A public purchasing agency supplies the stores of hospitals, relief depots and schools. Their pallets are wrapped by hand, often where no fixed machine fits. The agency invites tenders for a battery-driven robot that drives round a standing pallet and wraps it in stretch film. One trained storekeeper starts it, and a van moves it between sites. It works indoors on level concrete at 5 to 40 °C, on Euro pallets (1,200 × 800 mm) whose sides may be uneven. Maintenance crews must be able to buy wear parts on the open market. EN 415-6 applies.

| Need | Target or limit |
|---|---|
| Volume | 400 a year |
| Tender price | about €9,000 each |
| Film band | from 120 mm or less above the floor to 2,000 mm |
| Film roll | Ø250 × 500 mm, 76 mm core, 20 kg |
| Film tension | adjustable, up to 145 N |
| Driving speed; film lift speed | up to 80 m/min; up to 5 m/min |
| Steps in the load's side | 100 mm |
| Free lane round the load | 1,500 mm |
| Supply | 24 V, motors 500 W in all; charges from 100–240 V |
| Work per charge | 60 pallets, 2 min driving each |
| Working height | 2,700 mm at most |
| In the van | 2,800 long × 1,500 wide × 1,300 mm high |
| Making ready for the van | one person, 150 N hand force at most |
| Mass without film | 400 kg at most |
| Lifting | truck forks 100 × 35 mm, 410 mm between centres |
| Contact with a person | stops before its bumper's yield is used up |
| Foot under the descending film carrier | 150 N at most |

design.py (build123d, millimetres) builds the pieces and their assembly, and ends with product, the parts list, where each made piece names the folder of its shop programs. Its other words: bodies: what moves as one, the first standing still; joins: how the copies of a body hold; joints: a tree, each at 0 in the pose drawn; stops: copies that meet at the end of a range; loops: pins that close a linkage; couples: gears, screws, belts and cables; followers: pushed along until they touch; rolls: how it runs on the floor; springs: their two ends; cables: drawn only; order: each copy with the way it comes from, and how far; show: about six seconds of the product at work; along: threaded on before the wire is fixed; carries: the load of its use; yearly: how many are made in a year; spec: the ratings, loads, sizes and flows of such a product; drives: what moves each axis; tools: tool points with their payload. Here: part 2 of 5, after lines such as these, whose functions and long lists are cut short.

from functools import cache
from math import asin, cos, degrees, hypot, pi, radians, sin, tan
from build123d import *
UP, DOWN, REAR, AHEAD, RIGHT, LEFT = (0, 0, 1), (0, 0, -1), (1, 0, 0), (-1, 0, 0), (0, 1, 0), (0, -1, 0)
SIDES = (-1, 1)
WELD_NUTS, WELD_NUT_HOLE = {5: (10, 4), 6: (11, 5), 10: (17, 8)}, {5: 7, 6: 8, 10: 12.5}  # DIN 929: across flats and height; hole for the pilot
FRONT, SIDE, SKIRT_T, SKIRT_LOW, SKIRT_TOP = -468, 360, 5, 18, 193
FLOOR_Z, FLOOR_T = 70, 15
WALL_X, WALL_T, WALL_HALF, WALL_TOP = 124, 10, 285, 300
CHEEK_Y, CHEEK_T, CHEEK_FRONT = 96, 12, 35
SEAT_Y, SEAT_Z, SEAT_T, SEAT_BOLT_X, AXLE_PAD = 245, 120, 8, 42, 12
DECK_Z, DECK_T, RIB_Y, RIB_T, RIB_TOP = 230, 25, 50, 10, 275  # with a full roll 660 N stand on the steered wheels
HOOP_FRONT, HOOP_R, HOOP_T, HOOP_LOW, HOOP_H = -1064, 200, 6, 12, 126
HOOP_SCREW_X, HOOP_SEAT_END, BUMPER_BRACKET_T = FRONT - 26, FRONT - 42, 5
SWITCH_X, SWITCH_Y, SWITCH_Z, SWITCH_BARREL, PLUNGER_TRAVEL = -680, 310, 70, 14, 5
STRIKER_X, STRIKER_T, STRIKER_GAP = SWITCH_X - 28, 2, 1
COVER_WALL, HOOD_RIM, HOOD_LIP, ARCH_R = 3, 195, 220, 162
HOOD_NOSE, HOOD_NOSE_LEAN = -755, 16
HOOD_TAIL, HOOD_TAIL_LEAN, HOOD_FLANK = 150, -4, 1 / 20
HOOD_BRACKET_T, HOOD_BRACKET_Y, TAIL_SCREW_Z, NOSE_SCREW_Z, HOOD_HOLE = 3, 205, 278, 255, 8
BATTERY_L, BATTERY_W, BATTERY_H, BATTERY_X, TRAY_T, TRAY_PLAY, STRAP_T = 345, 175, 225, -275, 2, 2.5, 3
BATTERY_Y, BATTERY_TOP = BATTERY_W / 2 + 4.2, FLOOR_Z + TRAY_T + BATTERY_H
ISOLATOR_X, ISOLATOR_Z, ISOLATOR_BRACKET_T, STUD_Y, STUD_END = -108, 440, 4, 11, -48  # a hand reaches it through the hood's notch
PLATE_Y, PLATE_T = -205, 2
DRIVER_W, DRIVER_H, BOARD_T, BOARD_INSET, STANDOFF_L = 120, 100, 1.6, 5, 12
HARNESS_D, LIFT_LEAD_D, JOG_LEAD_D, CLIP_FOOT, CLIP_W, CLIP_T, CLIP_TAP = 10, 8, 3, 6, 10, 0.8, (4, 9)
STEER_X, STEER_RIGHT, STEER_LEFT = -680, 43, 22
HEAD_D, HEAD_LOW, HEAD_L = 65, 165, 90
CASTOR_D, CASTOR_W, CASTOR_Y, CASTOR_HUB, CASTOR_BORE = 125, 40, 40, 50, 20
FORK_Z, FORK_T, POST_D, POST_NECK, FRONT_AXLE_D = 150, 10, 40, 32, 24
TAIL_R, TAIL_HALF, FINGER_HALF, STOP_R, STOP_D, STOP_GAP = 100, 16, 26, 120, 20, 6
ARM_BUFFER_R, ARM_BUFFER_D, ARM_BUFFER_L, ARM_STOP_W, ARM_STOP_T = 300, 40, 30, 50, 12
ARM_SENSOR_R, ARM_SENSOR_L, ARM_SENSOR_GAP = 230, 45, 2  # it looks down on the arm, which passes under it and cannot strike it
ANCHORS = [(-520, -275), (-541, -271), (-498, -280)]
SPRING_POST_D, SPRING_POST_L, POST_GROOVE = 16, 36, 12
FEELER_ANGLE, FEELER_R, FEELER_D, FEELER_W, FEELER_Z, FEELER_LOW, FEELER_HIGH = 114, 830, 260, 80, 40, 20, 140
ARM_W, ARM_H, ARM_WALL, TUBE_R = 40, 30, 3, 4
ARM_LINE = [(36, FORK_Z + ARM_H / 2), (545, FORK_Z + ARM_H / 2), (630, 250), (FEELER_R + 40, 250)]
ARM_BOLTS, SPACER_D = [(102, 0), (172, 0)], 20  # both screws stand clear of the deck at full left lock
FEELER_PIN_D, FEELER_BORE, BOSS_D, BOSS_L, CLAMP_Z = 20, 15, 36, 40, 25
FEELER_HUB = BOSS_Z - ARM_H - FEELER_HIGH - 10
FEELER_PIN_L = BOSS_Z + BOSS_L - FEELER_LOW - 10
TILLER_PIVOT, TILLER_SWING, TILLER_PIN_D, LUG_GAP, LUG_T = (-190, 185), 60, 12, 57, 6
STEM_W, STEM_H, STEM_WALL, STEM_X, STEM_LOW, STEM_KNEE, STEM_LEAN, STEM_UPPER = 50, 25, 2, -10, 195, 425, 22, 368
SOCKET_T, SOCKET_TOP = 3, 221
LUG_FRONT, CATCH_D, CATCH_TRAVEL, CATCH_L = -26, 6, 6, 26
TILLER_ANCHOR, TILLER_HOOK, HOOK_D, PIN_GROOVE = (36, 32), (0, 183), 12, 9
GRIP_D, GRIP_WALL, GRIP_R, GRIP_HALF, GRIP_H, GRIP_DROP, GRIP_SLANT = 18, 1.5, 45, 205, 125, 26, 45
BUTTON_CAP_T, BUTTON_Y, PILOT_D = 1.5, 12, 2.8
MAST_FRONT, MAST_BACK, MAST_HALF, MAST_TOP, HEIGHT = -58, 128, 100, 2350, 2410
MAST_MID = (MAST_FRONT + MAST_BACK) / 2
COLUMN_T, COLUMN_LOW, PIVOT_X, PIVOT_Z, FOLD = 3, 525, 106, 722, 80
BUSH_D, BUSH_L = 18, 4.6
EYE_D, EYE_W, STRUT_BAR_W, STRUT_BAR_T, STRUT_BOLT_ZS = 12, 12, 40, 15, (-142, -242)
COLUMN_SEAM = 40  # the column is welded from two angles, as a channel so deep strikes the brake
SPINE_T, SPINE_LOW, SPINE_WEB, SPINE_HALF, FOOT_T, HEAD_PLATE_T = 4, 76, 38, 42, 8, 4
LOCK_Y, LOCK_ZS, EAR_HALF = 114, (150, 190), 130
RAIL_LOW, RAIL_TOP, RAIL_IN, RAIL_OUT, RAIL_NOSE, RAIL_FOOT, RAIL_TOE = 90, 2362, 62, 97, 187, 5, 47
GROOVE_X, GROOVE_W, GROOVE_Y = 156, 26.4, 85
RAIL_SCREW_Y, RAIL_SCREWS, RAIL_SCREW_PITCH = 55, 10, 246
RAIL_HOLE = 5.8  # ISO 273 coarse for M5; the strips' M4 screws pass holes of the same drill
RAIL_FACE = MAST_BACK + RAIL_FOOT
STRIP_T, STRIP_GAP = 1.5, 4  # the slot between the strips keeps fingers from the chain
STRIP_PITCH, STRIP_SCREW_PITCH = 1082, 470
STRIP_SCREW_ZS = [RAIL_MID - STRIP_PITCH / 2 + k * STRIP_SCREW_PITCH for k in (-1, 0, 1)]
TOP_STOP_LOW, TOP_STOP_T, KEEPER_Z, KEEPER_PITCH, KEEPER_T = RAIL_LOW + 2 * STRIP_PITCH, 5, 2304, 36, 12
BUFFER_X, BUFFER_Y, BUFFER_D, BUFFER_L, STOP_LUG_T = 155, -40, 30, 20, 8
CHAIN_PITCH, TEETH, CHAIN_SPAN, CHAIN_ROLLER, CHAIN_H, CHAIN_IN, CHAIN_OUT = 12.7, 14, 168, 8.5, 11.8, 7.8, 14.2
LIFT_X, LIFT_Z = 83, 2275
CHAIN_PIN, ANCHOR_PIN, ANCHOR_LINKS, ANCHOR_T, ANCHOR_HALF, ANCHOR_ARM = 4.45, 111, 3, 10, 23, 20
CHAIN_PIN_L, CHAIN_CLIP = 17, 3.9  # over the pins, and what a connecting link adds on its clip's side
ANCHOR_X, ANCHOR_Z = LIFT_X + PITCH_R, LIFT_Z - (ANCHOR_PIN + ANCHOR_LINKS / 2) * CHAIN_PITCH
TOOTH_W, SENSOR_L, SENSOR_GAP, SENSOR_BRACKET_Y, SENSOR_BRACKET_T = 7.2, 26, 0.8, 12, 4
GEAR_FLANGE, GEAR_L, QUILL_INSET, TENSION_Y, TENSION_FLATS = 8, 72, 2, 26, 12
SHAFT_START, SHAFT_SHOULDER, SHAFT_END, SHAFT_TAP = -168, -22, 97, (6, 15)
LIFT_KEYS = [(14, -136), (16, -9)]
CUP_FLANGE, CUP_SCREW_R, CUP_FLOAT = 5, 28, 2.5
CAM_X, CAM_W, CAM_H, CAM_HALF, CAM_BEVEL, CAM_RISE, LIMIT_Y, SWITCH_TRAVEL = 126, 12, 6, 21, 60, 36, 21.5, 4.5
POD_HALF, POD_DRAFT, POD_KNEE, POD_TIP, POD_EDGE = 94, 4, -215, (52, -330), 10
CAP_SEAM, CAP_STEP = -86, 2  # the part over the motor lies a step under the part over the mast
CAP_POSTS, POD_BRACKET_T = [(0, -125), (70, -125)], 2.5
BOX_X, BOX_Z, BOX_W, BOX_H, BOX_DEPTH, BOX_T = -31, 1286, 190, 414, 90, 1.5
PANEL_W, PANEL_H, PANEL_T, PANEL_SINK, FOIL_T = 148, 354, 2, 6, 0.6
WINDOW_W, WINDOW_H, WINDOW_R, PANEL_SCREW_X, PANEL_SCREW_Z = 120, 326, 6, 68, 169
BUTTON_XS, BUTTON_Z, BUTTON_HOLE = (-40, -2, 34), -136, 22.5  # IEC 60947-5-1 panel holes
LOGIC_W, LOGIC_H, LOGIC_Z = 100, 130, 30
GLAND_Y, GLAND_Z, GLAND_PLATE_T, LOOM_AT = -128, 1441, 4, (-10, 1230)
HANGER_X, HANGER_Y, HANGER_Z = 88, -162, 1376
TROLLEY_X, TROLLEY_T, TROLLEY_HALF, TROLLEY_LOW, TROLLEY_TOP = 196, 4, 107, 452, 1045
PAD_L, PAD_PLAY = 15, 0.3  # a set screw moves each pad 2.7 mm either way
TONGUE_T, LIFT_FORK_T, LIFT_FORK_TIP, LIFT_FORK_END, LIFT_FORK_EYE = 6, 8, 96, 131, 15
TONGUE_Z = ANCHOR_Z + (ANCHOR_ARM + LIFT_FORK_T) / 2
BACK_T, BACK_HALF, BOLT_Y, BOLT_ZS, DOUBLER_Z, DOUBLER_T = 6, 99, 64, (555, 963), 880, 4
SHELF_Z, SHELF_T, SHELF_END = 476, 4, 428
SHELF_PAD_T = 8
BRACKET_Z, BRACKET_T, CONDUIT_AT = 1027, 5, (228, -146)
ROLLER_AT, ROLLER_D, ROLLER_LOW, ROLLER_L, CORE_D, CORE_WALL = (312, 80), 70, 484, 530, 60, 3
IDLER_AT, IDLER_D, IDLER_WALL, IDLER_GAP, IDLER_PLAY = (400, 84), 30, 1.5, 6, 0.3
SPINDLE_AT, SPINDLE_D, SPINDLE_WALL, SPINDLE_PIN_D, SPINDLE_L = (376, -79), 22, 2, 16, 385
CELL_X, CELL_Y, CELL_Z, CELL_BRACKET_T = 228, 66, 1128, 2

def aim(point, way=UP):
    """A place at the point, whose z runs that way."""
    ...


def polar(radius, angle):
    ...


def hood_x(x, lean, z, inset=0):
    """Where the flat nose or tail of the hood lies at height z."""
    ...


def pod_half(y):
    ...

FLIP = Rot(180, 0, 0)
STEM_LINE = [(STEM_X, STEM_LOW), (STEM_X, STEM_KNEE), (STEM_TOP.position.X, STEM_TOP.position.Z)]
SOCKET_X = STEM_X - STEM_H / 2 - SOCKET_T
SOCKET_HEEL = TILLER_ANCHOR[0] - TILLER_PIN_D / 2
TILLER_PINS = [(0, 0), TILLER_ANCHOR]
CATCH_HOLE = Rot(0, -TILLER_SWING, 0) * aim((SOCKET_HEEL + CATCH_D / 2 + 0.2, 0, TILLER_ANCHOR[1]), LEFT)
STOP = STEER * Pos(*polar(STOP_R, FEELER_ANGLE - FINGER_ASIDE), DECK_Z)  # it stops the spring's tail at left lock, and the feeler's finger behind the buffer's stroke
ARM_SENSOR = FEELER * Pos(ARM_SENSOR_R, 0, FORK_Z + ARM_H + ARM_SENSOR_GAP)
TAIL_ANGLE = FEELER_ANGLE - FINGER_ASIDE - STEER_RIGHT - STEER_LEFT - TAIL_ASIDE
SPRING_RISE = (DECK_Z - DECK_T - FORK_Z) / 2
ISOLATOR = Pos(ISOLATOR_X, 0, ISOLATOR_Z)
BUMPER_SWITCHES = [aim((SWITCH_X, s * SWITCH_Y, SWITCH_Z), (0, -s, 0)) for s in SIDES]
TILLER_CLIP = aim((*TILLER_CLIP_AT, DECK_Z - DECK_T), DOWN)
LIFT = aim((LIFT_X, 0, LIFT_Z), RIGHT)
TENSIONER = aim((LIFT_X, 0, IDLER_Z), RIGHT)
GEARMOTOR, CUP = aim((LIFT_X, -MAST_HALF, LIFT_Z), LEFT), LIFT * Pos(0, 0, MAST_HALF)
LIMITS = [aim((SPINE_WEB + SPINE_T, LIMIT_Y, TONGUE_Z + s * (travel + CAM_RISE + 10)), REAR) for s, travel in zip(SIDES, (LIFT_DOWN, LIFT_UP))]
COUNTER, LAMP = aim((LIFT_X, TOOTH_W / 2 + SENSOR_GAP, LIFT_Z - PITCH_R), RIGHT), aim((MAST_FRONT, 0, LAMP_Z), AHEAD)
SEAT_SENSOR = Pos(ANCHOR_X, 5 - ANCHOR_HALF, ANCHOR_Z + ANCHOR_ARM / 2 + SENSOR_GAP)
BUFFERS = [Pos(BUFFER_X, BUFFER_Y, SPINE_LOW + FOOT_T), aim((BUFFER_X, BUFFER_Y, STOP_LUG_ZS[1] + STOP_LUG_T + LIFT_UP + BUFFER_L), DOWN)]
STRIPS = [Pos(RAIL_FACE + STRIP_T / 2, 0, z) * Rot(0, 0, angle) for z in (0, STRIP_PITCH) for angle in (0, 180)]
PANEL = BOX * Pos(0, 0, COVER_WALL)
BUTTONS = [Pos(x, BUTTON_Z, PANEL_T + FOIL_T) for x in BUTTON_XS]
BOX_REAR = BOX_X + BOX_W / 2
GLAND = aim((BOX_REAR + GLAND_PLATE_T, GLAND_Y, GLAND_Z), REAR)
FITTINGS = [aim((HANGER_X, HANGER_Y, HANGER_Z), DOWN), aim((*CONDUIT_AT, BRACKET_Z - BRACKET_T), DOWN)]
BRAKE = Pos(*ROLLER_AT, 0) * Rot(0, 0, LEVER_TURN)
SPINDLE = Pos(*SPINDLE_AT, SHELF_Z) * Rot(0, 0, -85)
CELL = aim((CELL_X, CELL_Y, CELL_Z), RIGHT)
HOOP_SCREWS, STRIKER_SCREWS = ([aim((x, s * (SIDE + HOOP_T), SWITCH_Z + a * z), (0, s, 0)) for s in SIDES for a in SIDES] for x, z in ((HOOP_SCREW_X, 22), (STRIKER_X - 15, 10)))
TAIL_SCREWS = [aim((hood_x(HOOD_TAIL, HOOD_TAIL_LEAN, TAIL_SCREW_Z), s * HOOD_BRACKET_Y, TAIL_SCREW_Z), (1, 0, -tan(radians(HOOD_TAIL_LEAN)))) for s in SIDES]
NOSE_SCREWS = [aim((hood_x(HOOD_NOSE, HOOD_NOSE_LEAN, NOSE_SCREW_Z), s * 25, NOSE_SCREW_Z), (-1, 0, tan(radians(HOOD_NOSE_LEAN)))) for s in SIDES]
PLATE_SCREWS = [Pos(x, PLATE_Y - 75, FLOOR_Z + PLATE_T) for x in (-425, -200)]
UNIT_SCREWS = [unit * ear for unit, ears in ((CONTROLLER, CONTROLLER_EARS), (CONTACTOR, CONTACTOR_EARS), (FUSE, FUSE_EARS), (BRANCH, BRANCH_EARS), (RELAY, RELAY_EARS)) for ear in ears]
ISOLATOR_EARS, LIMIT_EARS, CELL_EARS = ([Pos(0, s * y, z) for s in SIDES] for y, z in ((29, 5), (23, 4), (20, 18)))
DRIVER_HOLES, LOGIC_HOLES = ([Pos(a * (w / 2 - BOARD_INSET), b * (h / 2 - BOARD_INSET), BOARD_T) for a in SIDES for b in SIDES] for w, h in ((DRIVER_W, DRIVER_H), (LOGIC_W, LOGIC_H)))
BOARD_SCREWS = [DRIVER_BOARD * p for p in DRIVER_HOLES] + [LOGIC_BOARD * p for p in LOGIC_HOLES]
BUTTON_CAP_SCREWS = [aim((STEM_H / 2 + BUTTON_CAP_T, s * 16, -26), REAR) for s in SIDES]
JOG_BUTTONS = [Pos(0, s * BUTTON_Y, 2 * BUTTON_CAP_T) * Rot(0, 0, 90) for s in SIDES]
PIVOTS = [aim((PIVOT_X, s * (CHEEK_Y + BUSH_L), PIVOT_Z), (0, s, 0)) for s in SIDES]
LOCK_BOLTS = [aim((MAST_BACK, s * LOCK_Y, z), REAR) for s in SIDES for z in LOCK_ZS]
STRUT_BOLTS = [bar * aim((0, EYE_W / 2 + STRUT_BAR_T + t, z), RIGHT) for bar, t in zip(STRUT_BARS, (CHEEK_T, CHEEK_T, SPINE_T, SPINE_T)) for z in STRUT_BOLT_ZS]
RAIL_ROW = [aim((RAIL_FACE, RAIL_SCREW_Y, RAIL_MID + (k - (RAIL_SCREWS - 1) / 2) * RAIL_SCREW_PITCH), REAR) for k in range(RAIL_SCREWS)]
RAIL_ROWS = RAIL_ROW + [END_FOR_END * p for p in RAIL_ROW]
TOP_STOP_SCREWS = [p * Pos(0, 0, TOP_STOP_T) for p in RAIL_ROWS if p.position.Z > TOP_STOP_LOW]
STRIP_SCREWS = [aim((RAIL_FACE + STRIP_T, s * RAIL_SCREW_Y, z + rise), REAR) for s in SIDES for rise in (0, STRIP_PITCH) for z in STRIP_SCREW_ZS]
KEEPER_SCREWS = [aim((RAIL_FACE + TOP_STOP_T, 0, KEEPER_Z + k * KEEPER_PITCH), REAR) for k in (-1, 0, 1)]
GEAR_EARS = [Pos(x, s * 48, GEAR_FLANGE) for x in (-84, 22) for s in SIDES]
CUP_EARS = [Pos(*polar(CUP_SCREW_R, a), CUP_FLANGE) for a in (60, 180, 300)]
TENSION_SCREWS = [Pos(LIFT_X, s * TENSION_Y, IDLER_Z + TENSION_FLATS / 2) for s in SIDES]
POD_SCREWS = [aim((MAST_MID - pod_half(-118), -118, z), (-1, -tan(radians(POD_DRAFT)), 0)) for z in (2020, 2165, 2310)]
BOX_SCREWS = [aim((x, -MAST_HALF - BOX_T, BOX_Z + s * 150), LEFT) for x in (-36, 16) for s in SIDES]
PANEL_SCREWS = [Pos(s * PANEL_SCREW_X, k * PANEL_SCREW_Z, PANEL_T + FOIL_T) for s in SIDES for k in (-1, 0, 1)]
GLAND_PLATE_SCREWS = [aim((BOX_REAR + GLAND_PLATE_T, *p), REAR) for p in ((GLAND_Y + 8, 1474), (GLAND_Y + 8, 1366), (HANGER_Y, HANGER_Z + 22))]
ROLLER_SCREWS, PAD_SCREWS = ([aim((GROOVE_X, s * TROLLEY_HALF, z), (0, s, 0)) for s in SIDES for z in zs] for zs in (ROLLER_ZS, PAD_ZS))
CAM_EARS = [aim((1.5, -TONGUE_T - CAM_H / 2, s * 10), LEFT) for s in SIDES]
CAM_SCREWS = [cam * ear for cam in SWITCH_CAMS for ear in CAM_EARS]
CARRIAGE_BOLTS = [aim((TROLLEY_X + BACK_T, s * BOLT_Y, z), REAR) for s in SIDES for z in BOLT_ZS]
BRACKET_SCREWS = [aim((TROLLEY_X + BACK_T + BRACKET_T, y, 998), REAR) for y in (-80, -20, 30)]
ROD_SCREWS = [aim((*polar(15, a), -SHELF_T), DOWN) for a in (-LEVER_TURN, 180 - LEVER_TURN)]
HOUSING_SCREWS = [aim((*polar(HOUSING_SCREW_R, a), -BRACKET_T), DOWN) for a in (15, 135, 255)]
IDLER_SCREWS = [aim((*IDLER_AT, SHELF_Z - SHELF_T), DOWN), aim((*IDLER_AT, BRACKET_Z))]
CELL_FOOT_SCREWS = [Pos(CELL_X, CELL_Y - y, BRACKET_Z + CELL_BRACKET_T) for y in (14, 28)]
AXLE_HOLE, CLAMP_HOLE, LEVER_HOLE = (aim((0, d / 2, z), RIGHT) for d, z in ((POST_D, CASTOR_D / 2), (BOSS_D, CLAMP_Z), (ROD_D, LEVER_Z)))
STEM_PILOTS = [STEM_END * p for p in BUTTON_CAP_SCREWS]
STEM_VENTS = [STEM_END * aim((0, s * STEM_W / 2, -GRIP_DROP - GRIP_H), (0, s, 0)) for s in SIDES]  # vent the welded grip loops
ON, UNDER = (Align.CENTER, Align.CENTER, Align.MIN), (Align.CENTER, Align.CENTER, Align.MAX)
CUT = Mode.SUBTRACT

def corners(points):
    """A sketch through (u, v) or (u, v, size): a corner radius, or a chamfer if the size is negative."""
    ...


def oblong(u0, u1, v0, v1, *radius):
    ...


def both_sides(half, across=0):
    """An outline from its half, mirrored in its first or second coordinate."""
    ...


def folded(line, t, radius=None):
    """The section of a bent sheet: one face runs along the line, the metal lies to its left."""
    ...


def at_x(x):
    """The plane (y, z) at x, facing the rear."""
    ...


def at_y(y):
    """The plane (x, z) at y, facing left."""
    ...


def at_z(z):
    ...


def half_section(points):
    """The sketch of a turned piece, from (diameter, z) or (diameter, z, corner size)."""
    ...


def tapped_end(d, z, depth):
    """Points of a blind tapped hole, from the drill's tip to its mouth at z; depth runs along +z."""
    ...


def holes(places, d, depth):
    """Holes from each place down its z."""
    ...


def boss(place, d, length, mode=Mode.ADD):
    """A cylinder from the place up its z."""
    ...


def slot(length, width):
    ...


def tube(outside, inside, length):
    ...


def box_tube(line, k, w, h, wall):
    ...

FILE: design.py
def make_axle_seat():
    with BuildPart() as seat:
        extrude(at_y(0) * folded([(75, FLOOR_Z), (75, SEAT_Z), (-75, SEAT_Z), (-75, FLOOR_Z)], SEAT_T, 12), 20, both=True)
        holes([Pos(s * SEAT_BOLT_X, 0, SEAT_Z) for s in SIDES], 8, SEAT_T)
    return seat.part


def make_nose_deck():
    with BuildPart() as deck:
        outline = [(FRONT, 300), (STEER_X - 16, 300, 30), (STEER_X - 58, 220, 30)]
        extrude(at_z(DECK_Z - DECK_T) * corners(both_sides(outline, 1)), DECK_T)
        holes([Pos(STEER_X, 0, DECK_Z)], HEAD_D + 0.4, DECK_T)
        holes([STOP], STOP_D + 0.3, DECK_T)
        holes([Pos(*p, DECK_Z) for p in ANCHORS], 9, DECK_T)
        boss(ARM_SENSOR, 8, 2 * ARM_SENSOR_L, CUT)
        add(TILLER_CLIP * FLIP * round_part(*tapped_end(CLIP_TAP[0], 0, CLIP_TAP[1]), (0, 0)), mode=CUT)
    return deck.part


def make_nose_rib():
    with BuildPart() as rib:
        extrude(at_y(0) * corners([(FRONT, DECK_Z, -8), (FRONT, RIB_TOP), (-612, DECK_Z + 12), (-612, DECK_Z)]), RIB_T / 2, both=True)
    return rib.part


def make_head_tube():
    seat, width = bearing_seat("6205")
    with BuildPart() as head:
        revolve(half_section([(seat, 0, -0.5), (HEAD_D, 0, -1), (HEAD_D, HEAD_L, -1), (seat, HEAD_L, -0.5), (seat, HEAD_L - width),
                              (seat - 6, HEAD_L - width), (seat - 6, width), (seat, width)]))
    return head.part


def make_steering_stop():
    return tube(STOP_D, 0, DECK_Z - FORK_Z + FORK_T)


def make_arm_stop():
    """It hangs under the deck, and carries the buffer on which the spring throws the feeler arm when the tiller is let go."""
    with BuildPart() as stop:
        half, drop = ARM_STOP_W / 2, DECK_Z - DECK_T - ARM_LINE[0][1]
        extrude(corners(both_sides([(half, -drop), (half, ARM_BUFFER_D / 2, 10)])), -ARM_STOP_T)
        holes([Pos()], 8, ARM_STOP_T)
    return stop.part


def make_tail_bracket():
    inside = lambda z: (hood_x(HOOD_TAIL, HOOD_TAIL_LEAN, z, COVER_WALL), z)
    with BuildPart() as bracket:
        top = WALL_TOP + HOOD_BRACKET_T
        extrude(at_y(0) * folded([inside(TAIL_SCREW_Z - 14), inside(top), (WALL_X - WALL_T, top)], HOOD_BRACKET_T), 20, both=True)
        holes([Pos(0, -HOOD_BRACKET_Y, 0) * TAIL_SCREWS[1]], WELD_NUT_HOLE[6], 10)
    return bracket.part


def make_nose_bracket():
    inside = lambda z: (hood_x(HOOD_NOSE, HOOD_NOSE_LEAN, z, COVER_WALL), z)
    with BuildPart() as bracket:
        extrude(at_y(0) * folded([inside(NOSE_SCREW_Z + 12), inside(DECK_Z), (STEER_X - 41, DECK_Z)], HOOD_BRACKET_T), 38, both=True)
        holes(NOSE_SCREWS, WELD_NUT_HOLE[6], 10)
    return bracket.part


def make_battery_tray():
    with BuildPart() as tray:
        a, b = (half + TRAY_PLAY + TRAY_T for half in (BATTERY_L / 2, BATTERY_Y + BATTERY_W / 2))
        extrude(at_y(0) * folded([(-a, 30), (-a, 0), (a, 0), (a, 30)], TRAY_T), b - 8, both=True)
        extrude(at_x(0) * folded([(-b, 30), (-b, 0), (b, 0), (b, 30)], TRAY_T), a - 8, both=True)
        Hole(6)
    return tray.part


def make_battery_strap():
    with BuildPart() as strap:
        extrude(at_y(0) * folded([(-25, 22), (-25, 0), (25, 0), (25, 22)], STRAP_T), BATTERY_Y + 60, both=True)
        Hole(4.5)
    return strap.part


def make_isolator_bracket():
    with BuildPart() as bracket:
        extrude(at_y(0) * folded([(ISOLATOR_X + 32, ISOLATOR_Z), (BATTERY_X + 25, ISOLATOR_Z), (BATTERY_X + 25, BATTERY_TOP + 6)], ISOLATOR_BRACKET_T), 38, both=True)
        holes([ISOLATOR], 42, ISOLATOR_BRACKET_T)
        holes([ISOLATOR * p for p in ISOLATOR_EARS], 5, 10)
    return bracket.part


def make_driver_plate():
    with BuildPart() as plate:
        back = PLATE_Y + PLATE_T
        extrude(at_x(-450) * folded([(PLATE_Y - 90, FLOOR_Z), (back, FLOOR_Z), (back, 385)], PLATE_T), 275)
        extrude(at_y(back) * oblong(-460, -315, 325, 400, 5), PLATE_T, mode=CUT)  # passes the battery cables
        holes(PLATE_SCREWS, 6.6, PLATE_T)
        holes(UNIT_SCREWS, 5.4, 10)
        holes(BOARD_SCREWS[:4], 4.2, 20)
    return plate.part


def make_bumper_bracket():
    with BuildPart() as bracket:
        extrude(at_z(SWITCH_Z) * folded([(SWITCH_X - 18, SWITCH_Y - BUMPER_BRACKET_T), (FRONT, SWITCH_Y - BUMPER_BRACKET_T), (FRONT, SIDE), (HOOP_SEAT_END, SIDE)], BUMPER_BRACKET_T), 35, both=True)
        holes(HOOP_SCREWS[2:], 6.6, 12)
        holes([BUMPER_SWITCHES[1] * FLIP], 12.5, BUMPER_BRACKET_T)
    return bracket.part


def make_bumper_striker():
    """It reaches round the switch and forces the plunger in when the hoop's leg moves outward; the barrel's end stops it."""
    with BuildPart() as striker:
        finger = SWITCH_Y - SWITCH_BARREL - PLUNGER_TRAVEL - STRIKER_GAP
        extrude(at_z(SWITCH_Z) * folded([(SWITCH_X + 14, finger), (STRIKER_X, finger), (STRIKER_X, SIDE), (STRIKER_X - 26, SIDE)], STRIKER_T), 18, both=True)
        holes(STRIKER_SCREWS[2:], 4.5, 10)
    return striker.part


def make_bumper_hoop():
    """A blow on the front bows both legs outward, one from the side the far leg; 25 N on the front trip the switches."""
    with BuildPart() as hoop:
        y = SIDE + HOOP_T
        extrude(at_z(HOOP_LOW) * folded([(FRONT + 8, y), (HOOP_FRONT, y), (HOOP_FRONT, -y), (FRONT + 8, -y)], HOOP_T, HOOP_R), HOOP_H)
        holes(HOOP_SCREWS, 6.6, HOOP_T)
        holes(STRIKER_SCREWS, 4.5, HOOP_T)
    return hoop.part


# ---------------------------------------------------------------- steering, feeler and tiller

def make_steering_post():
    bore, width = bearing_journal("6205")
    with BuildPart() as post:
        low, shoulder, top = CASTOR_D / 2 - 22, FORK_Z - FORK_T, HEAD_LOW + HEAD_L - 0.5
        slip = bore - 0.03  # the upper bearing slides on, down to the spacer
        revolve(half_section([(0, low), (POST_D, low, -1), (POST_D, shoulder), (POST_NECK, shoulder), (POST_NECK, HEAD_LOW, -0.5), (bore, HEAD_LOW),
                              (bore, HEAD_LOW + width), (slip, HEAD_LOW + width + 1), (slip, top, -1), *tapped_end(10, top, -22)[::-1]]))
        holes([AXLE_HOLE], FRONT_AXLE_D, POST_D)
    return post.part


def make_bearing_spacer():
    """It leads the bolt's pull from one inner ring to the other, past the balls."""
    bore, _, width, _ = BEARINGS["6205"]
    with BuildPart() as spacer:
        length = HEAD_L - 2 * width
        revolve(half_section([(bore + 0.2, 0, -0.5), (POST_NECK, 0, -0.3), (POST_NECK, length, -0.3), (bore + 0.2, length, -0.5)]))
    return spacer.part


def make_front_axle():
    with BuildPart() as axle:
        end = CASTOR_Y + CASTOR_HUB - 0.5
        revolve(half_section(both_sides([*tapped_end(10, end, -22), (CASTOR_BORE - 0.02, end, -1), (CASTOR_BORE - 0.02, CASTOR_Y), (FRONT_AXLE_D - 0.1, CASTOR_Y)], 1)))
    return axle.part


def make_steering_plate():
    with BuildPart() as plate:
        with BuildSketch(at_z(FORK_Z - FORK_T)):
            Circle(46)
            for angle, length, half in ((180, 4 - LUG_FRONT - TILLER_PIVOT[0], 42), (FEELER_ANGLE, ARM_BOLTS[1][0] + 23, FINGER_HALF), (TAIL_ANGLE, STOP_R + 14, TAIL_HALF)):
                add(oblong(0, length, -half, half, 10), rotation=angle)
            Circle(POST_NECK / 2 + 0.15, mode=CUT)
        extrude(amount=FORK_T)
        holes([Rot(0, 0, FEELER_ANGLE) * Pos(*p, FORK_Z) for p in ARM_BOLTS], 10, FORK_T)
        holes([Pos(*polar(TAIL_R, TAIL_ANGLE), FORK_Z)], 9, FORK_T)
    return plate.part


def make_spring_post():
    with BuildPart() as post:
        low, high = SPRING_RISE - 2.5, SPRING_RISE + 2.5
        revolve(half_section([*tapped_end(8, 0, 13), (SPRING_POST_D, 0, -0.5), (SPRING_POST_D, low), (POST_GROOVE, low), (POST_GROOVE, high), (SPRING_POST_D, high),
                              (SPRING_POST_D, SPRING_POST_L, -1), (0, SPRING_POST_L)]))
    return post.part


def make_tiller_lug():
    with BuildPart() as lug:
        foot = FORK_Z - TILLER_PIVOT[1]
        extrude(at_y(0) * corners([(LUG_FRONT, foot), (48, foot), (48, 44, 11), (0, 60, 12), (LUG_FRONT, 60, 12)]), LUG_T / 2, both=True)
        holes([aim((x, LUG_T / 2, z), RIGHT) for x, z in TILLER_PINS], 6.6, LUG_T)
        holes([CATCH_HOLE * Pos(0, 0, LUG_T / 2)], 12, LUG_T)
    return lug.part


def make_tiller_pin():
    with BuildPart() as pin:
        revolve(half_section(both_sides([*tapped_end(6, LUG_GAP / 2, -13), (TILLER_PIN_D, LUG_GAP / 2, -0.5), (TILLER_PIN_D, 2), (PIN_GROOVE, 2)], 1)))
    return pin.part


def make_tiller_socket():
    """The spring's anchor pin stops its heel when it is up and its toe when it is down."""
    with BuildPart() as socket:
        half, sole, tip = STEM_W / 2 + SOCKET_T, -33, 49
        toe = (Rot(0, TILLER_SWING, 0) * Pos(TILLER_ANCHOR[0], 0, TILLER_ANCHOR[1])).position.Z - TILLER_PIN_D / 2
        extrude(at_z(sole) * folded([(tip, half), (SOCKET_X, half), (SOCKET_X, -half), (tip, -half)], SOCKET_T), SOCKET_TOP - sole)
        side = [(-40, -18), (-14, -18), (2, sole), (tip, sole, -8), (tip, toe), (38.5, toe, 4), (38.5, 0), (SOCKET_HEEL, 22), (SOCKET_HEEL, 42),
                (15, 70), (15, STEM_LOW), (STEM_X + 8, SOCKET_TOP), (-40, SOCKET_TOP)]
        extrude(at_y(0) * corners(side), half, both=True, mode=Mode.INTERSECT)
        holes([aim((0, half, 0), RIGHT)], TILLER_PIN_D + 0.3, 2 * half)
        holes([aim((TILLER_HOOK[0], half, TILLER_HOOK[1]), RIGHT)], HOOK_D + 0.2, 2 * half)
    return socket.part


def make_hook_pin():
    with BuildPart() as pin:
        end = STEM_W / 2 + SOCKET_T - 0.5
        revolve(half_section(both_sides([(0, end), (HOOK_D, end, -1), (HOOK_D, 2), (PIN_GROOVE, 2)], 1)))
    return pin.part


def make_lower_stem():
    return box_tube(STEM_LINE, 0, STEM_W, STEM_H, STEM_WALL)


def make_upper_stem():
    with BuildPart() as stem:
        add(box_tube(STEM_LINE, 1, STEM_W, STEM_H, STEM_WALL))
        holes(STEM_PILOTS, PILOT_D, 6)
        holes(STEM_VENTS, 4, 6)
    return stem.part


GRIP_TOP = GRIP_HALF - GRIP_R - STEM_W / 2
GRIP_SLOPE = (GRIP_H - 2 * GRIP_R) / sin(radians(GRIP_SLANT))
GRIP_BOTTOM = GRIP_TOP - GRIP_SLOPE * cos(radians(GRIP_SLANT))


def make_grip_loop():
    with BuildPart() as grip:
        with BuildLine() as path:
            top = Line((0, 0), (GRIP_TOP, 0))
            bow = JernArc(top @ 1, top % 1, GRIP_R, GRIP_SLANT - 180)
            slope = Line(bow @ 1, bow @ 1 + (bow % 1) * GRIP_SLOPE)
            knee = JernArc(slope @ 1, slope % 1, GRIP_R, -GRIP_SLANT)
            Line(knee @ 1, (0, -GRIP_H))
        with BuildSketch(Plane.YZ):
            Circle(GRIP_D / 2)
            Circle(GRIP_D / 2 - GRIP_WALL, mode=CUT)
        sweep(path=path.wire())
    return grip.part


def make_button_cap():
    with BuildPart() as cap:
        x, top = STEM_H / 2 + BUTTON_CAP_T, 2 * BUTTON_CAP_T
        extrude(at_y(0) * folded([(x, -34), (x, top), (-x - 0.3, top), (-x - 0.3, -10)], BUTTON_CAP_T), STEM_W / 2 + 1, both=True)
        holes(BUTTON_CAP_SCREWS, 4, BUTTON_CAP_T)
        holes(JOG_BUTTONS, 12.2, BUTTON_CAP_T)
    return cap.part


def make_arm_root():
    with BuildPart() as arm:
        add(box_tube(ARM_LINE, 0, ARM_W, ARM_H, ARM_WALL))
        holes([Pos(x - ARM_LINE[0][0], y, ARM_H / 2) for x, y in ARM_BOLTS], SPACER_D, ARM_H)
    return arm.part


def make_arm_spacer():
    """Welded through both walls in its chamfers, and dressed flush."""
    with BuildPart() as spacer:
        revolve(half_section([(10.5, 0), (SPACER_D - 0.1, 0, -1.5), (SPACER_D - 0.1, ARM_H, -1.5), (10.5, ARM_H)]))
    return spacer.part


def make_arm_riser():
    return box_tube(ARM_LINE, 1, ARM_W, ARM_H, ARM_WALL)


def make_arm_tip():
    with BuildPart() as arm:
        add(box_tube(ARM_LINE, 2, ARM_W, ARM_H, ARM_WALL))
        holes([Pos(FEELER_R - ARM_LINE[2][0], 0, ARM_H / 2)], FEELER_PIN_D + 0.5, ARM_H)
    return arm.part


def make_feeler_boss():
    with BuildPart() as collar:
        revolve(half_section([(FEELER_PIN_D + 0.1, 0, -0.5), (BOSS_D, 0), (BOSS_D, BOSS_L, -1), (FEELER_PIN_D + 0.1, BOSS_L, -0.5)]))
        holes([CLAMP_HOLE], 8, BOSS_D / 2)
    return collar.part


def make_feeler_pin():
    with BuildPart() as pin:
        journal = FEELER_BORE - 0.02
        revolve(half_section([*tapped_end(8, 0.5, 18), (journal, 0.5, -0.5), (journal, FEELER_HUB), (FEELER_PIN_D, FEELER_HUB),
                              (FEELER_PIN_D, FEELER_PIN_L, -1), *tapped_end(8, FEELER_PIN_L, -18)[::-1]]))
    return pin.part


# ---------------------------------------------------------------- mast

MOTOR_LOOM, BOX_LOOM = aim((10, -MAST_HALF, 1990), LEFT), aim((LOOM_AT[0], -MAST_HALF - BOX_T, LOOM_AT[1]), LEFT)
SENSOR_LOOMS = [p * Pos(-4, 60, 0) for p in LIMITS] + [aim((LIFT_X, SPINE_HALF - SPINE_T, COUNTER.position.Z), LEFT)]


def column_half(side):
    """The slots in its front corners pass the cheeks and strut bars, and their ends stop the folded mast."""
    face = MAST_FRONT + COLUMN_T + 0.8
    slot_top = PIVOT_Z + (PIVOT_X - CHEEK_FRONT - (PIVOT_X - face) * cos(radians(FOLD))) / sin(radians(FOLD))
    with BuildPart() as column:
        line = [(WALL_X, side * MAST_HALF), (MAST_FRONT, side * MAST_HALF), (MAST_FRONT, COLUMN_SEAM)]
        extrude(at_z(COLUMN_LOW) * folded(line[::side], COLUMN_T), MAST_TOP - COLUMN_LOW)
        extrude(at_z(COLUMN_LOW) * oblong(MAST_FRONT, MAST_FRONT + 8, side * (CHEEK_Y - CHEEK_T - STRUT_BAR_T - 3), side * MAST_HALF), slot_top - COLUMN_LOW, mode=CUT)
        holes(PIVOTS, BUSH_D + 0.3, 6)
    return column.part


def make_column_side():
    with BuildPart() as column:
        add(column_half(1))
        holes([CUP], 42.3, COLUMN_T)
        holes([CUP * p for p in CUP_EARS], WELD_NUT_HOLE[5], 10)
    return column.part


def make_column():
    with BuildPart() as column:
        add(column_half(-1))
        holes([GEARMOTOR], 28, COLUMN_T)
        holes([GEARMOTOR * p for p in GEAR_EARS] + BOX_SCREWS, WELD_NUT_HOLE[6], 14)
        holes([BOX_LOOM], 40, COLUMN_T + BOX_T)
        holes([MOTOR_LOOM], 18, COLUMN_T)
        holes([LAMP], 16, COLUMN_T)
    return column.part


def make_spine():
    with BuildPart() as spine:
        line = both_sides([(WALL_X, MAST_HALF), (WALL_X, SPINE_HALF), (SPINE_WEB, SPINE_HALF)], 1)
        extrude(at_z(SPINE_LOW) * folded(line, SPINE_T), MAST_TOP - SPINE_LOW)
        for s in SIDES:
            low, high = LOCK_ZS[0] - 18, LOCK_ZS[1] + 18
            extrude(at_x(WALL_X) * corners([(s * MAST_HALF, low - 12), (s * EAR_HALF, low, 8), (s * EAR_HALF, high, 8), (s * MAST_HALF, high + 12)]), SPINE_T)
        holes(LOCK_BOLTS, 11, SPINE_T)
        holes(RAIL_ROWS, WELD_NUT_HOLE[5], 14)
        holes([LIFT * Pos(0, 0, SPINE_HALF)], 26, 2 * SPINE_HALF)
        for s, width in zip(SIDES, (20.3, 16.3)):
            extrude(TENSIONER * Pos(0, 0, s * SPINE_HALF) * slot(width + 16, width), SPINE_T, both=True, mode=CUT)
        holes([switch * p for switch in LIMITS for p in LIMIT_EARS], 4, 10)
        holes(SENSOR_LOOMS, 14, SPINE_T)
        holes(STRIP_SCREWS, 4, 14)
        holes(STRUT_BOLTS[4:], 10.5, SPINE_T)
    return spine.part


def make_strut_bar():
    """It is pinned to a gas spring's eye on the bench, and then bolted to cheek or spine."""
    with BuildPart() as bar:
        half, back = STRUT_BAR_W / 2, EYE_W / 2 + STRUT_BAR_T
        extrude(at_y(back) * oblong(-half, half, STRUT_BOLT_ZS[1] - half, half, 18), STRUT_BAR_T)
        holes([aim((0, back, z), RIGHT) for z in (0, *STRUT_BOLT_ZS)], 10, STRUT_BAR_T)
    return bar.part


def make_sensor_bracket():
    with BuildPart() as bracket:
        outline = both_sides([(SPINE_WEB + SPINE_T, 9), (LIFT_X + 9, 9, 4)], 1)
        extrude(at_y(SENSOR_BRACKET_Y) * Pos(0, COUNTER.position.Z) * corners(outline), -SENSOR_BRACKET_T)
        boss(COUNTER, 5, SENSOR_L, CUT)
    return bracket.part


BUFFER_SEAT = [(BUFFER_X + 17, BUFFER_Y + 17, 8), (BUFFER_X + 17, BUFFER_Y - 17, 8)]


def make_foot_plate():
    """It takes the tension screws and the lower buffer, and shuts the chain's channel from below."""
    with BuildPart() as plate:
        half, web = SPINE_HALF - SPINE_T, SPINE_WEB + SPINE_T
        extrude(at_z(SPINE_LOW) * corners([(web, half, -6), (RAIL_FACE, half), *BUFFER_SEAT, (RAIL_FACE, BUFFER_Y - 17, 4), (RAIL_FACE, -half), (web, -half, -6)]), FOOT_T)
        holes(TENSION_SCREWS, 6, 80)
        holes(BUFFERS[:1], 8, FOOT_T)
    return plate.part


def make_top_stop():
    """It closes the rails once the trolley is in them."""
    with BuildPart() as plate:
        extrude(at_x(RAIL_FACE) * oblong(0.5 - RAIL_IN, RAIL_IN - 0.5, TOP_STOP_LOW, RAIL_TOP, 2), TOP_STOP_T)
        holes(TOP_STOP_SCREWS, 5.5, TOP_STOP_T)
        holes(KEEPER_SCREWS, 6.6, TOP_STOP_T)
    return plate.part


def make_buffer_lug():
    with BuildPart() as lug:
        root = RAIL_FACE + TOP_STOP_T
        extrude(at_z(BUFFERS[1].position.Z) * corners([(root, BUFFER_Y + 17), *BUFFER_SEAT, (root, BUFFER_Y - 17)]), STOP_LUG_T)
        holes(BUFFERS[1:], 8, STOP_LUG_T)
    return lug.part


def make_chain_keeper():
    """It keeps the chain from jumping the drive sprocket's teeth."""
    with BuildPart() as keeper:
        extrude(at_x(RAIL_FACE) * Pos(0, KEEPER_Z) * slot(2 * KEEPER_PITCH + 18, 18), -KEEPER_T)
        holes(KEEPER_SCREWS, 6, TOP_STOP_T + KEEPER_T)
    return keeper.part


def make_head_plate():
    """It shuts the column; its notch passes the lift fork."""
    with BuildPart() as plate:
        notch, notch_end = ANCHOR_HALF + 4, LIFT_FORK_TIP - 4
        outline = [(-48, 98.5, 8), (-48, -MAST_HALF, 8), (-20, -142, 8), (90, -142, 8), (118, -MAST_HALF, 8),
                   (118, -notch, 3), (notch_end, -notch, 3), (notch_end, notch, 3), (118, notch, 3), (118, 98.5, 8)]
        extrude(at_z(MAST_TOP) * corners(outline), HEAD_PLATE_T)
    return plate.part


CAP_POST_L = HEIGHT - CAP_STEP - COVER_WALL - MAST_TOP - HEAD_PLATE_T


def make_cap_post():
    with BuildPart() as post:
        revolve(half_section([(0, 0), (16, 0, -0.5), (16, CAP_POST_L, -0.5), *tapped_end(5, CAP_POST_L, -12)[::-1]]))
    return post.part


def make_cover_bracket():
    inside = lambda y: (MAST_MID - pod_half(y) + COVER_WALL / cos(radians(POD_DRAFT)), y)
    with BuildPart() as bracket:
        extrude(at_z(2000) * folded([(-32, -MAST_HALF), inside(-MAST_HALF), inside(-130)], POD_BRACKET_T), 330)
        holes(POD_SCREWS, WELD_NUT_HOLE[5], 8)
    return bracket.part


def make_pivot_bush():
    with BuildPart() as bush:
        revolve(half_section([(12.2, 0), (BUSH_D, 0, -0.3), (BUSH_D, BUSH_L), (12.2, BUSH_L)]))
    return bush.part


GROOVE_FROM, GROOVE_TO = GROOVE_X - GROOVE_W / 2, GROOVE_X + GROOVE_W / 2

RAIL_SECTION = [(MAST_BACK, RAIL_TOE), (RAIL_FACE, RAIL_TOE), (RAIL_FACE, RAIL_IN), (RAIL_NOSE - 16, RAIL_IN), (RAIL_NOSE, RAIL_IN + 16),
                (RAIL_NOSE, RAIL_OUT - 14), (RAIL_NOSE - 14, RAIL_OUT), (GROOVE_TO, RAIL_OUT), (GROOVE_TO, GROOVE_Y), (GROOVE_FROM, GROOVE_Y),
                (GROOVE_FROM, RAIL_OUT), (MAST_BACK, RAIL_OUT)]
RAIL_VOID = [(132, 66), (169, 66), (182, 79), (181, 80), (138, 80), (138, 93), (132, 93)]


def make_rail():
    with BuildPart() as rail:
        with BuildSketch(at_z(RAIL_LOW)):
            add(corners(RAIL_SECTION))
            add(corners(RAIL_VOID), mode=CUT)
        extrude(amount=RAIL_TOP - RAIL_LOW)
        holes(RAIL_ROW + STRIP_SCREWS[6:], RAIL_HOLE, 10)
    return rail.part


def make_centre_strip():
    """It has screws of its own: the lower pair comes off to tension the chain, and the rails stay on."""
    with BuildPart() as strip:
        with BuildSketch(Plane.YZ):
            add(oblong(STRIP_GAP, RAIL_SCREW_Y - 5.5, RAIL_LOW, RAIL_LOW + STRIP_PITCH - 1, 2))
            for z in STRIP_SCREW_ZS:
                add(oblong(RAIL_TOE - 4, RAIL_IN - 1, z - 9, z + 9, 3))
        extrude(amount=STRIP_T / 2, both=True)
        holes([STRIPS[0].inverse() * p for p in STRIP_SCREWS[6:9]], 4.5, STRIP_T)
    return strip.part


KEY_L, KEY_W, KEY_DEPTH = 20, 5, 3  # DIN 6885 A
KEY_SEATS = [aim((d / 2 - KEY_DEPTH, 0, z), REAR) for d, z in LIFT_KEYS]


def make_lift_shaft():
    """A screw in its end draws its collar against the gearmotor's hollow shaft, which alone locates it."""
    bore, width = bearing_journal("6201")
    with BuildPart() as shaft:
        collar, seat = -MAST_HALF - QUILL_INSET, SHAFT_END - width
        revolve(half_section([*tapped_end(SHAFT_TAP[0], SHAFT_START, SHAFT_TAP[1]), (13.98, SHAFT_START, -1), (13.98, collar), (20, collar), (20, SHAFT_SHOULDER), (15.98, SHAFT_SHOULDER),
                              (15.98, seat), (bore, seat), (bore, SHAFT_END, -0.5), (0, SHAFT_END)]))
        for place in KEY_SEATS:
            extrude(place * slot(KEY_L, KEY_W), KEY_W, mode=CUT)
    return shaft.part


def make_bearing_cup():
    """It slides over the bearing once that is pressed on the lift shaft, and lets it float as the column's width varies; the chain's pull stands still on the outer ring."""
    seat, width = bearing_seat("6201", sliding=True)
    with BuildPart() as cup:
        mouth, floor = SHAFT_END - MAST_HALF - width - CUP_FLOAT, SHAFT_END - MAST_HALF + CUP_FLOAT
        revolve(half_section([(10, CUP_FLANGE), (70, CUP_FLANGE, -1), (70, 0), (42, 0), (42, mouth, -1), (seat, mouth, -0.5), (seat, floor),
                              (25, floor), (25, floor + 2), (10, floor + 2)]))
        holes(CUP_EARS, 5.5, CUP_FLANGE)
    return cup.part


def make_tension_axle():
    with BuildPart() as axle:
        end = SPINE_HALF + 4
        revolve(half_section([(0, -end), (20, -end, -1), (20, -9), (15.98, -9), (15.98, 9.1), (15.2, 9.1), (15.2, 10.2), (15.98, 10.2), (15.98, end, -1), (0, end)]))
        with Locations(*[(0, a * (TENSION_FLATS / 2 + 5), s * TENSION_Y) for a in SIDES for s in SIDES]):
            Box(30, 10, 16, mode=CUT)
        holes([aim((0, 10, s * TENSION_Y), RIGHT) for s in SIDES], 6.6, 20)
    return axle.part


def make_control_box():
    with BuildPart() as box:
        back, face, left, lip = -MAST_HALF, -MAST_HALF - BOX_DEPTH, BOX_REAR - BOX_W, WINDOW_W / 2
        low, high = BOX_Z - BOX_H / 2, BOX_Z + BOX_H / 2
        line = [(BOX_X + lip, face), (BOX_REAR, face), (BOX_REAR, back), (left, back), (left, face), (BOX_X - lip, face)]
        extrude(at_z(BOX_Z) * folded(line, BOX_T), BOX_H / 2 - 4, both=True)
        extrude(at_x(BOX_X) * folded([(face + 2, low), (back, low), (back, high), (face + 2, high)], BOX_T), BOX_W / 2 - 4, both=True)
        holes(BOX_SCREWS, 6.6, BOX_T)
        holes([PANEL * p for p in PANEL_SCREWS], 5.4, 10)
        holes(GLAND_PLATE_SCREWS, 5.5, 8)
        holes([GLAND], 22, 8)
        holes([BOX_LOOM], 40, BOX_T)
    return box.part


def make_gland_plate():
    with BuildPart() as plate:
        extrude(at_x(BOX_REAR) * oblong(GLAND_Y - 24, GLAND_Y + 24, 1352, 1488, 3), GLAND_PLATE_T)
        holes(GLAND_PLATE_SCREWS[:2], 5.5, GLAND_PLATE_T)
        holes([GLAND], 16, GLAND_PLATE_T)
    return plate.part


def make_conduit_hanger():
    """The gland plate's edge keeps it from turning on its screw."""
    with BuildPart() as hanger:
        neck = BOX_REAR + 12
        extrude(at_y(HANGER_Y) * folded([(BOX_REAR, HANGER_Z + 32), (BOX_REAR, HANGER_Z), (neck, HANGER_Z)], GLAND_PLATE_T), 9.5, both=True)
        extrude(at_z(HANGER_Z) * Pos(0, HANGER_Y) * corners(both_sides([(neck, 9.5), (neck + 4, 14), (HANGER_X + 14, 14, 10)], 1)), GLAND_PLATE_T)
        holes(GLAND_PLATE_SCREWS[2:], 5.5, GLAND_PLATE_T)
        holes(FITTINGS[:1], 16, GLAND_PLATE_T)
    return hanger.part


def make_panel():
    with BuildPart() as panel:
        with BuildSketch():
            RectangleRounded(PANEL_W, PANEL_H, 4)
        extrude(amount=PANEL_T)
        holes(PANEL_SCREWS, 4.5, 4)
        holes(BUTTONS, BUTTON_HOLE, 4)
        holes([Pos(0, LOGIC_Z, 1) * p for p in LOGIC_HOLES], 4.2, 4)
        extrude(oblong(-16, 16, LOGIC_Z + 76, LOGIC_Z + 81, 2), PANEL_T, mode=CUT)  # passes the keypad's tail
    return panel.part


def circuit_board(w, h, places):
    with BuildPart() as board:
        Box(w, h, BOARD_T, align=ON)
        holes(places, 3.2, BOARD_T)
    return board.part


def make_logic_board():
    return circuit_board(LOGIC_W, LOGIC_H, LOGIC_HOLES)


def make_driver_board():
    return circuit_board(DRIVER_W, DRIVER_H, DRIVER_HOLES)


# ---------------------------------------------------------------- carriage

def make_trolley():
    with BuildPart() as trolley:
        edge, waist = GROOVE_X - 12, TROLLEY_X - 24
        line = [(edge, -TROLLEY_HALF), (TROLLEY_X, -TROLLEY_HALF), (TROLLEY_X, TROLLEY_HALF), (edge, TROLLEY_HALF)]
        extrude(at_z(TROLLEY_LOW) * folded(line, TROLLEY_T), TROLLEY_TOP - TROLLEY_LOW)
        extrude(at_y(0) * corners([(edge, 565), (waist, 640, 150), (waist, 925, 40), (edge, 960)]), TROLLEY_HALF, both=True, mode=CUT)
        holes(ROLLER_SCREWS, 6.6, TROLLEY_T)
        holes(PAD_SCREWS, 6, TROLLEY_T)
        holes(CARRIAGE_BOLTS, WELD_NUT_HOLE[10], 12)
        holes(BRACKET_SCREWS, 8, 20)
    return trolley.part


def make_stop_lug():
    with BuildPart() as lug:
        extrude(corners(both_sides([(TROLLEY_X - TROLLEY_T, 14), (BUFFER_X - 14, 14, 6)], 1)), STOP_LUG_T)
    return lug.part


def make_tongue():
    with BuildPart() as tongue:
        tip, back, half = CAM_X - CAM_W / 2, TROLLEY_X - TROLLEY_T, CAM_RISE + 28
        with BuildSketch(at_y(0) * Pos(0, TONGUE_Z)):
            add(corners(both_sides([(tip, half, 2), (RAIL_FACE + 8, half), (back, 45)], 1)))
            add(oblong(tip, LIFT_FORK_END, -LIFT_FORK_T / 2 - 0.3, LIFT_FORK_T / 2), mode=CUT)
        extrude(amount=TONGUE_T / 2, both=True)
        holes(CAM_SCREWS, 4.2, TONGUE_T)
    return tongue.part


def make_lift_fork():
    """It only rests on the chain anchor, so the drive cannot press the carriage down on a foot.

    Its closed eye passes the ISO 606 08B-1 pins and clips, and keeps the anchor under it while the mast lies folded.
    """
    with BuildPart() as fork:
        gap = CHAIN_PIN_L / 2 + CHAIN_CLIP + 0.6
        with BuildSketch(at_z(TONGUE_Z)):
            add(oblong(LIFT_FORK_TIP, LIFT_FORK_END, -ANCHOR_HALF, ANCHOR_HALF, 2))
            add(oblong(ANCHOR_X - LIFT_FORK_EYE / 2, ANCHOR_X + LIFT_FORK_EYE / 2, -gap, gap, 1), mode=CUT)
        extrude(amount=LIFT_FORK_T / 2, both=True)
        holes([SEAT_SENSOR * Pos(0, 0, 10)], 5, 12)
    return fork.part


def make_chain_anchor():
    """It closes the chain, in place of three links; its holes take the pins of two ISO 606 08B-1 connecting links."""
    with BuildPart() as anchor:
        pin, half = ANCHOR_LINKS * CHAIN_PITCH / 2, (CHAIN_IN + CHAIN_OUT) / 4 - 0.15
        side = both_sides([(half, pin + 5.5), (half, ANCHOR_ARM / 2, 1), (ANCHOR_HALF, ANCHOR_ARM / 2, 1)], 1)
        extrude(Plane.YZ * corners(both_sides(side)), ANCHOR_T / 2, both=True)
        holes([aim((0, half, s * pin), RIGHT) for s in SIDES], 4.5, 2 * half)
    return anchor.part


def make_switch_cam():
    """Its ramp presses a limit switch in by 3 mm."""
    with BuildPart() as cam:
        Box(CAM_W, CAM_H, 4 * CAM_HALF)
        for s in SIDES:
            split(bisect_by=Plane((0, 0, s * CAM_HALF), z_dir=(0, -tan(radians(CAM_BEVEL)), -s)))
        holes(CAM_EARS, 4, 20)
    return cam.part


ROLLER_STAND = TROLLEY_HALF - TROLLEY_T - RAIL_OUT + 2


def make_roller_pin():
    bore, width = bearing_journal("6000")
    with BuildPart() as pin:
        revolve(half_section([(6, 0), (14, 0, -0.5), (14, ROLLER_STAND), (bore, ROLLER_STAND), (bore, ROLLER_STAND + width, -0.5), (6, ROLLER_STAND + width)]))
    return pin.part


def make_slide_pad():
    """It sits on the end of its set screw, shut in by the rail's groove."""
    with BuildPart() as pad:
        bore, depth = 6.1, 9.9
        revolve(half_section([(0, depth + 0.3 * bore), (bore, depth), (bore, 0), (20, 0), (20, PAD_L, -1), (0, PAD_L)]))
    return pad.part


def make_back_plate():
    with BuildPart() as plate:
        extrude(at_x(TROLLEY_X) * corners(both_sides([(BACK_HALF, SHELF_Z), (BACK_HALF, BRACKET_Z - 5, 4)])), BACK_T)
        holes(CARRIAGE_BOLTS, 11, BACK_T)
        holes(BRACKET_SCREWS, 6, 12)
        holes([aim((TROLLEY_X + BACK_T, 0, z), REAR) for z in (575, 698)], 7, BACK_T)
        for z in (510, 732):
            extrude(at_x(TROLLEY_X) * oblong(80, 88, z - 8, z + 8, 1), BACK_T, mode=CUT)
    return plate.part


def make_doubler():
    with BuildPart() as plate:
        extrude(at_x(TROLLEY_X + BACK_T) * oblong(-30, 30, DOUBLER_Z - 48, DOUBLER_Z + 48, 4), DOUBLER_T)
    return plate.part


def make_shelf():
    with BuildPart() as shelf:
        line = [(TROLLEY_HALF, TROLLEY_LOW), (TROLLEY_HALF, SHELF_Z), (-TROLLEY_HALF, SHELF_Z), (-TROLLEY_HALF, TROLLEY_LOW)]
        extrude(at_x(TROLLEY_X) * folded(line, SHELF_T), SHELF_END - TROLLEY_X)
        extrude(at_z(SHELF_Z) * corners([(SHELF_END, -90), (SHELF_END - 9, 45, 40), (SHELF_END, 90)]), -SHELF_T, mode=CUT)
        extrude(at_z(SHELF_Z) * oblong(212, 232, -30, 4, 2), -SHELF_T, mode=CUT)
        holes([BRAKE * Pos(0, 0, SHELF_Z) * p for p in ROD_SCREWS] + IDLER_SCREWS[:1], 6.6, SHELF_T)
        holes([SPINDLE], 8.5, SHELF_T)
        holes([aim((x, TROLLEY_HALF, TROLLEY_LOW + 6), RIGHT) for x in (TROLLEY_X + 14, SHELF_END - 18)], 4.5, 2 * TROLLEY_HALF)
    return shelf.part


def make_shelf_pad():
    """Stiffens the shelf under the roll's spindle."""
    with BuildPart() as pad:
        x, y = SPINDLE_AT
        extrude(at_z(SHELF_Z - SHELF_T) * oblong(x - 50, x + 36, y - 16, y + 70, 6), -SHELF_PAD_T)
        holes([SPINDLE], 9, SHELF_T + SHELF_PAD_T)
    return pad.part


def make_top_bracket():
    with BuildPart() as bracket:
        back, left = TROLLEY_X + BACK_T, CONDUIT_AT[1] - 16
        edge, (x, y), (u, v) = back + 14, ROLLER_AT, IDLER_AT
        extrude(at_y(BACK_HALF) * folded([(edge, BRACKET_Z), (back, BRACKET_Z), (back, 987)], BRACKET_T), BACK_HALF - left)
        plan = [(edge, left), (244, left, 8), (244, 20, 40), (x + 20, y - 42, 30), (x + 48, v - 15, 20), (u + 14, v - 14, 12), (u + 14, v + 14, 12),
                (x + 48, v + 15, 20), (x + 20, y + 41, 30), (x - 24, y + 41, 30), (x - 56, BACK_HALF, 20), (edge, BACK_HALF)]
        extrude(at_z(BRACKET_Z - BRACKET_T) * corners(plan), BRACKET_T)
        holes(BRACKET_SCREWS + IDLER_SCREWS[1:], 6.6, BRACKET_T)
        holes([Pos(x, y, BRACKET_Z)], 36, BRACKET_T)
        holes([BRAKE * Pos(0, 0, BRACKET_Z) * p for p in HOUSING_SCREWS], 4.5, BRACKET_T)
        holes(CELL_FOOT_SCREWS, 4, 10)
        holes(FITTINGS[1:], 16, BRACKET_T)
    return bracket.part


def make_cell_bracket():
    with BuildPart() as bracket:
        extrude(at_x(CELL_X) * folded([(CELL_Y - 36, BRACKET_Z), (CELL_Y, BRACKET_Z), (CELL_Y, CELL_Z + 32)], CELL_BRACKET_T), 10, both=True)
        holes(CELL_FOOT_SCREWS, 4.5, CELL_BRACKET_T)
        holes([CELL * p for p in CELL_EARS], 4.5, 22)
    return bracket.part
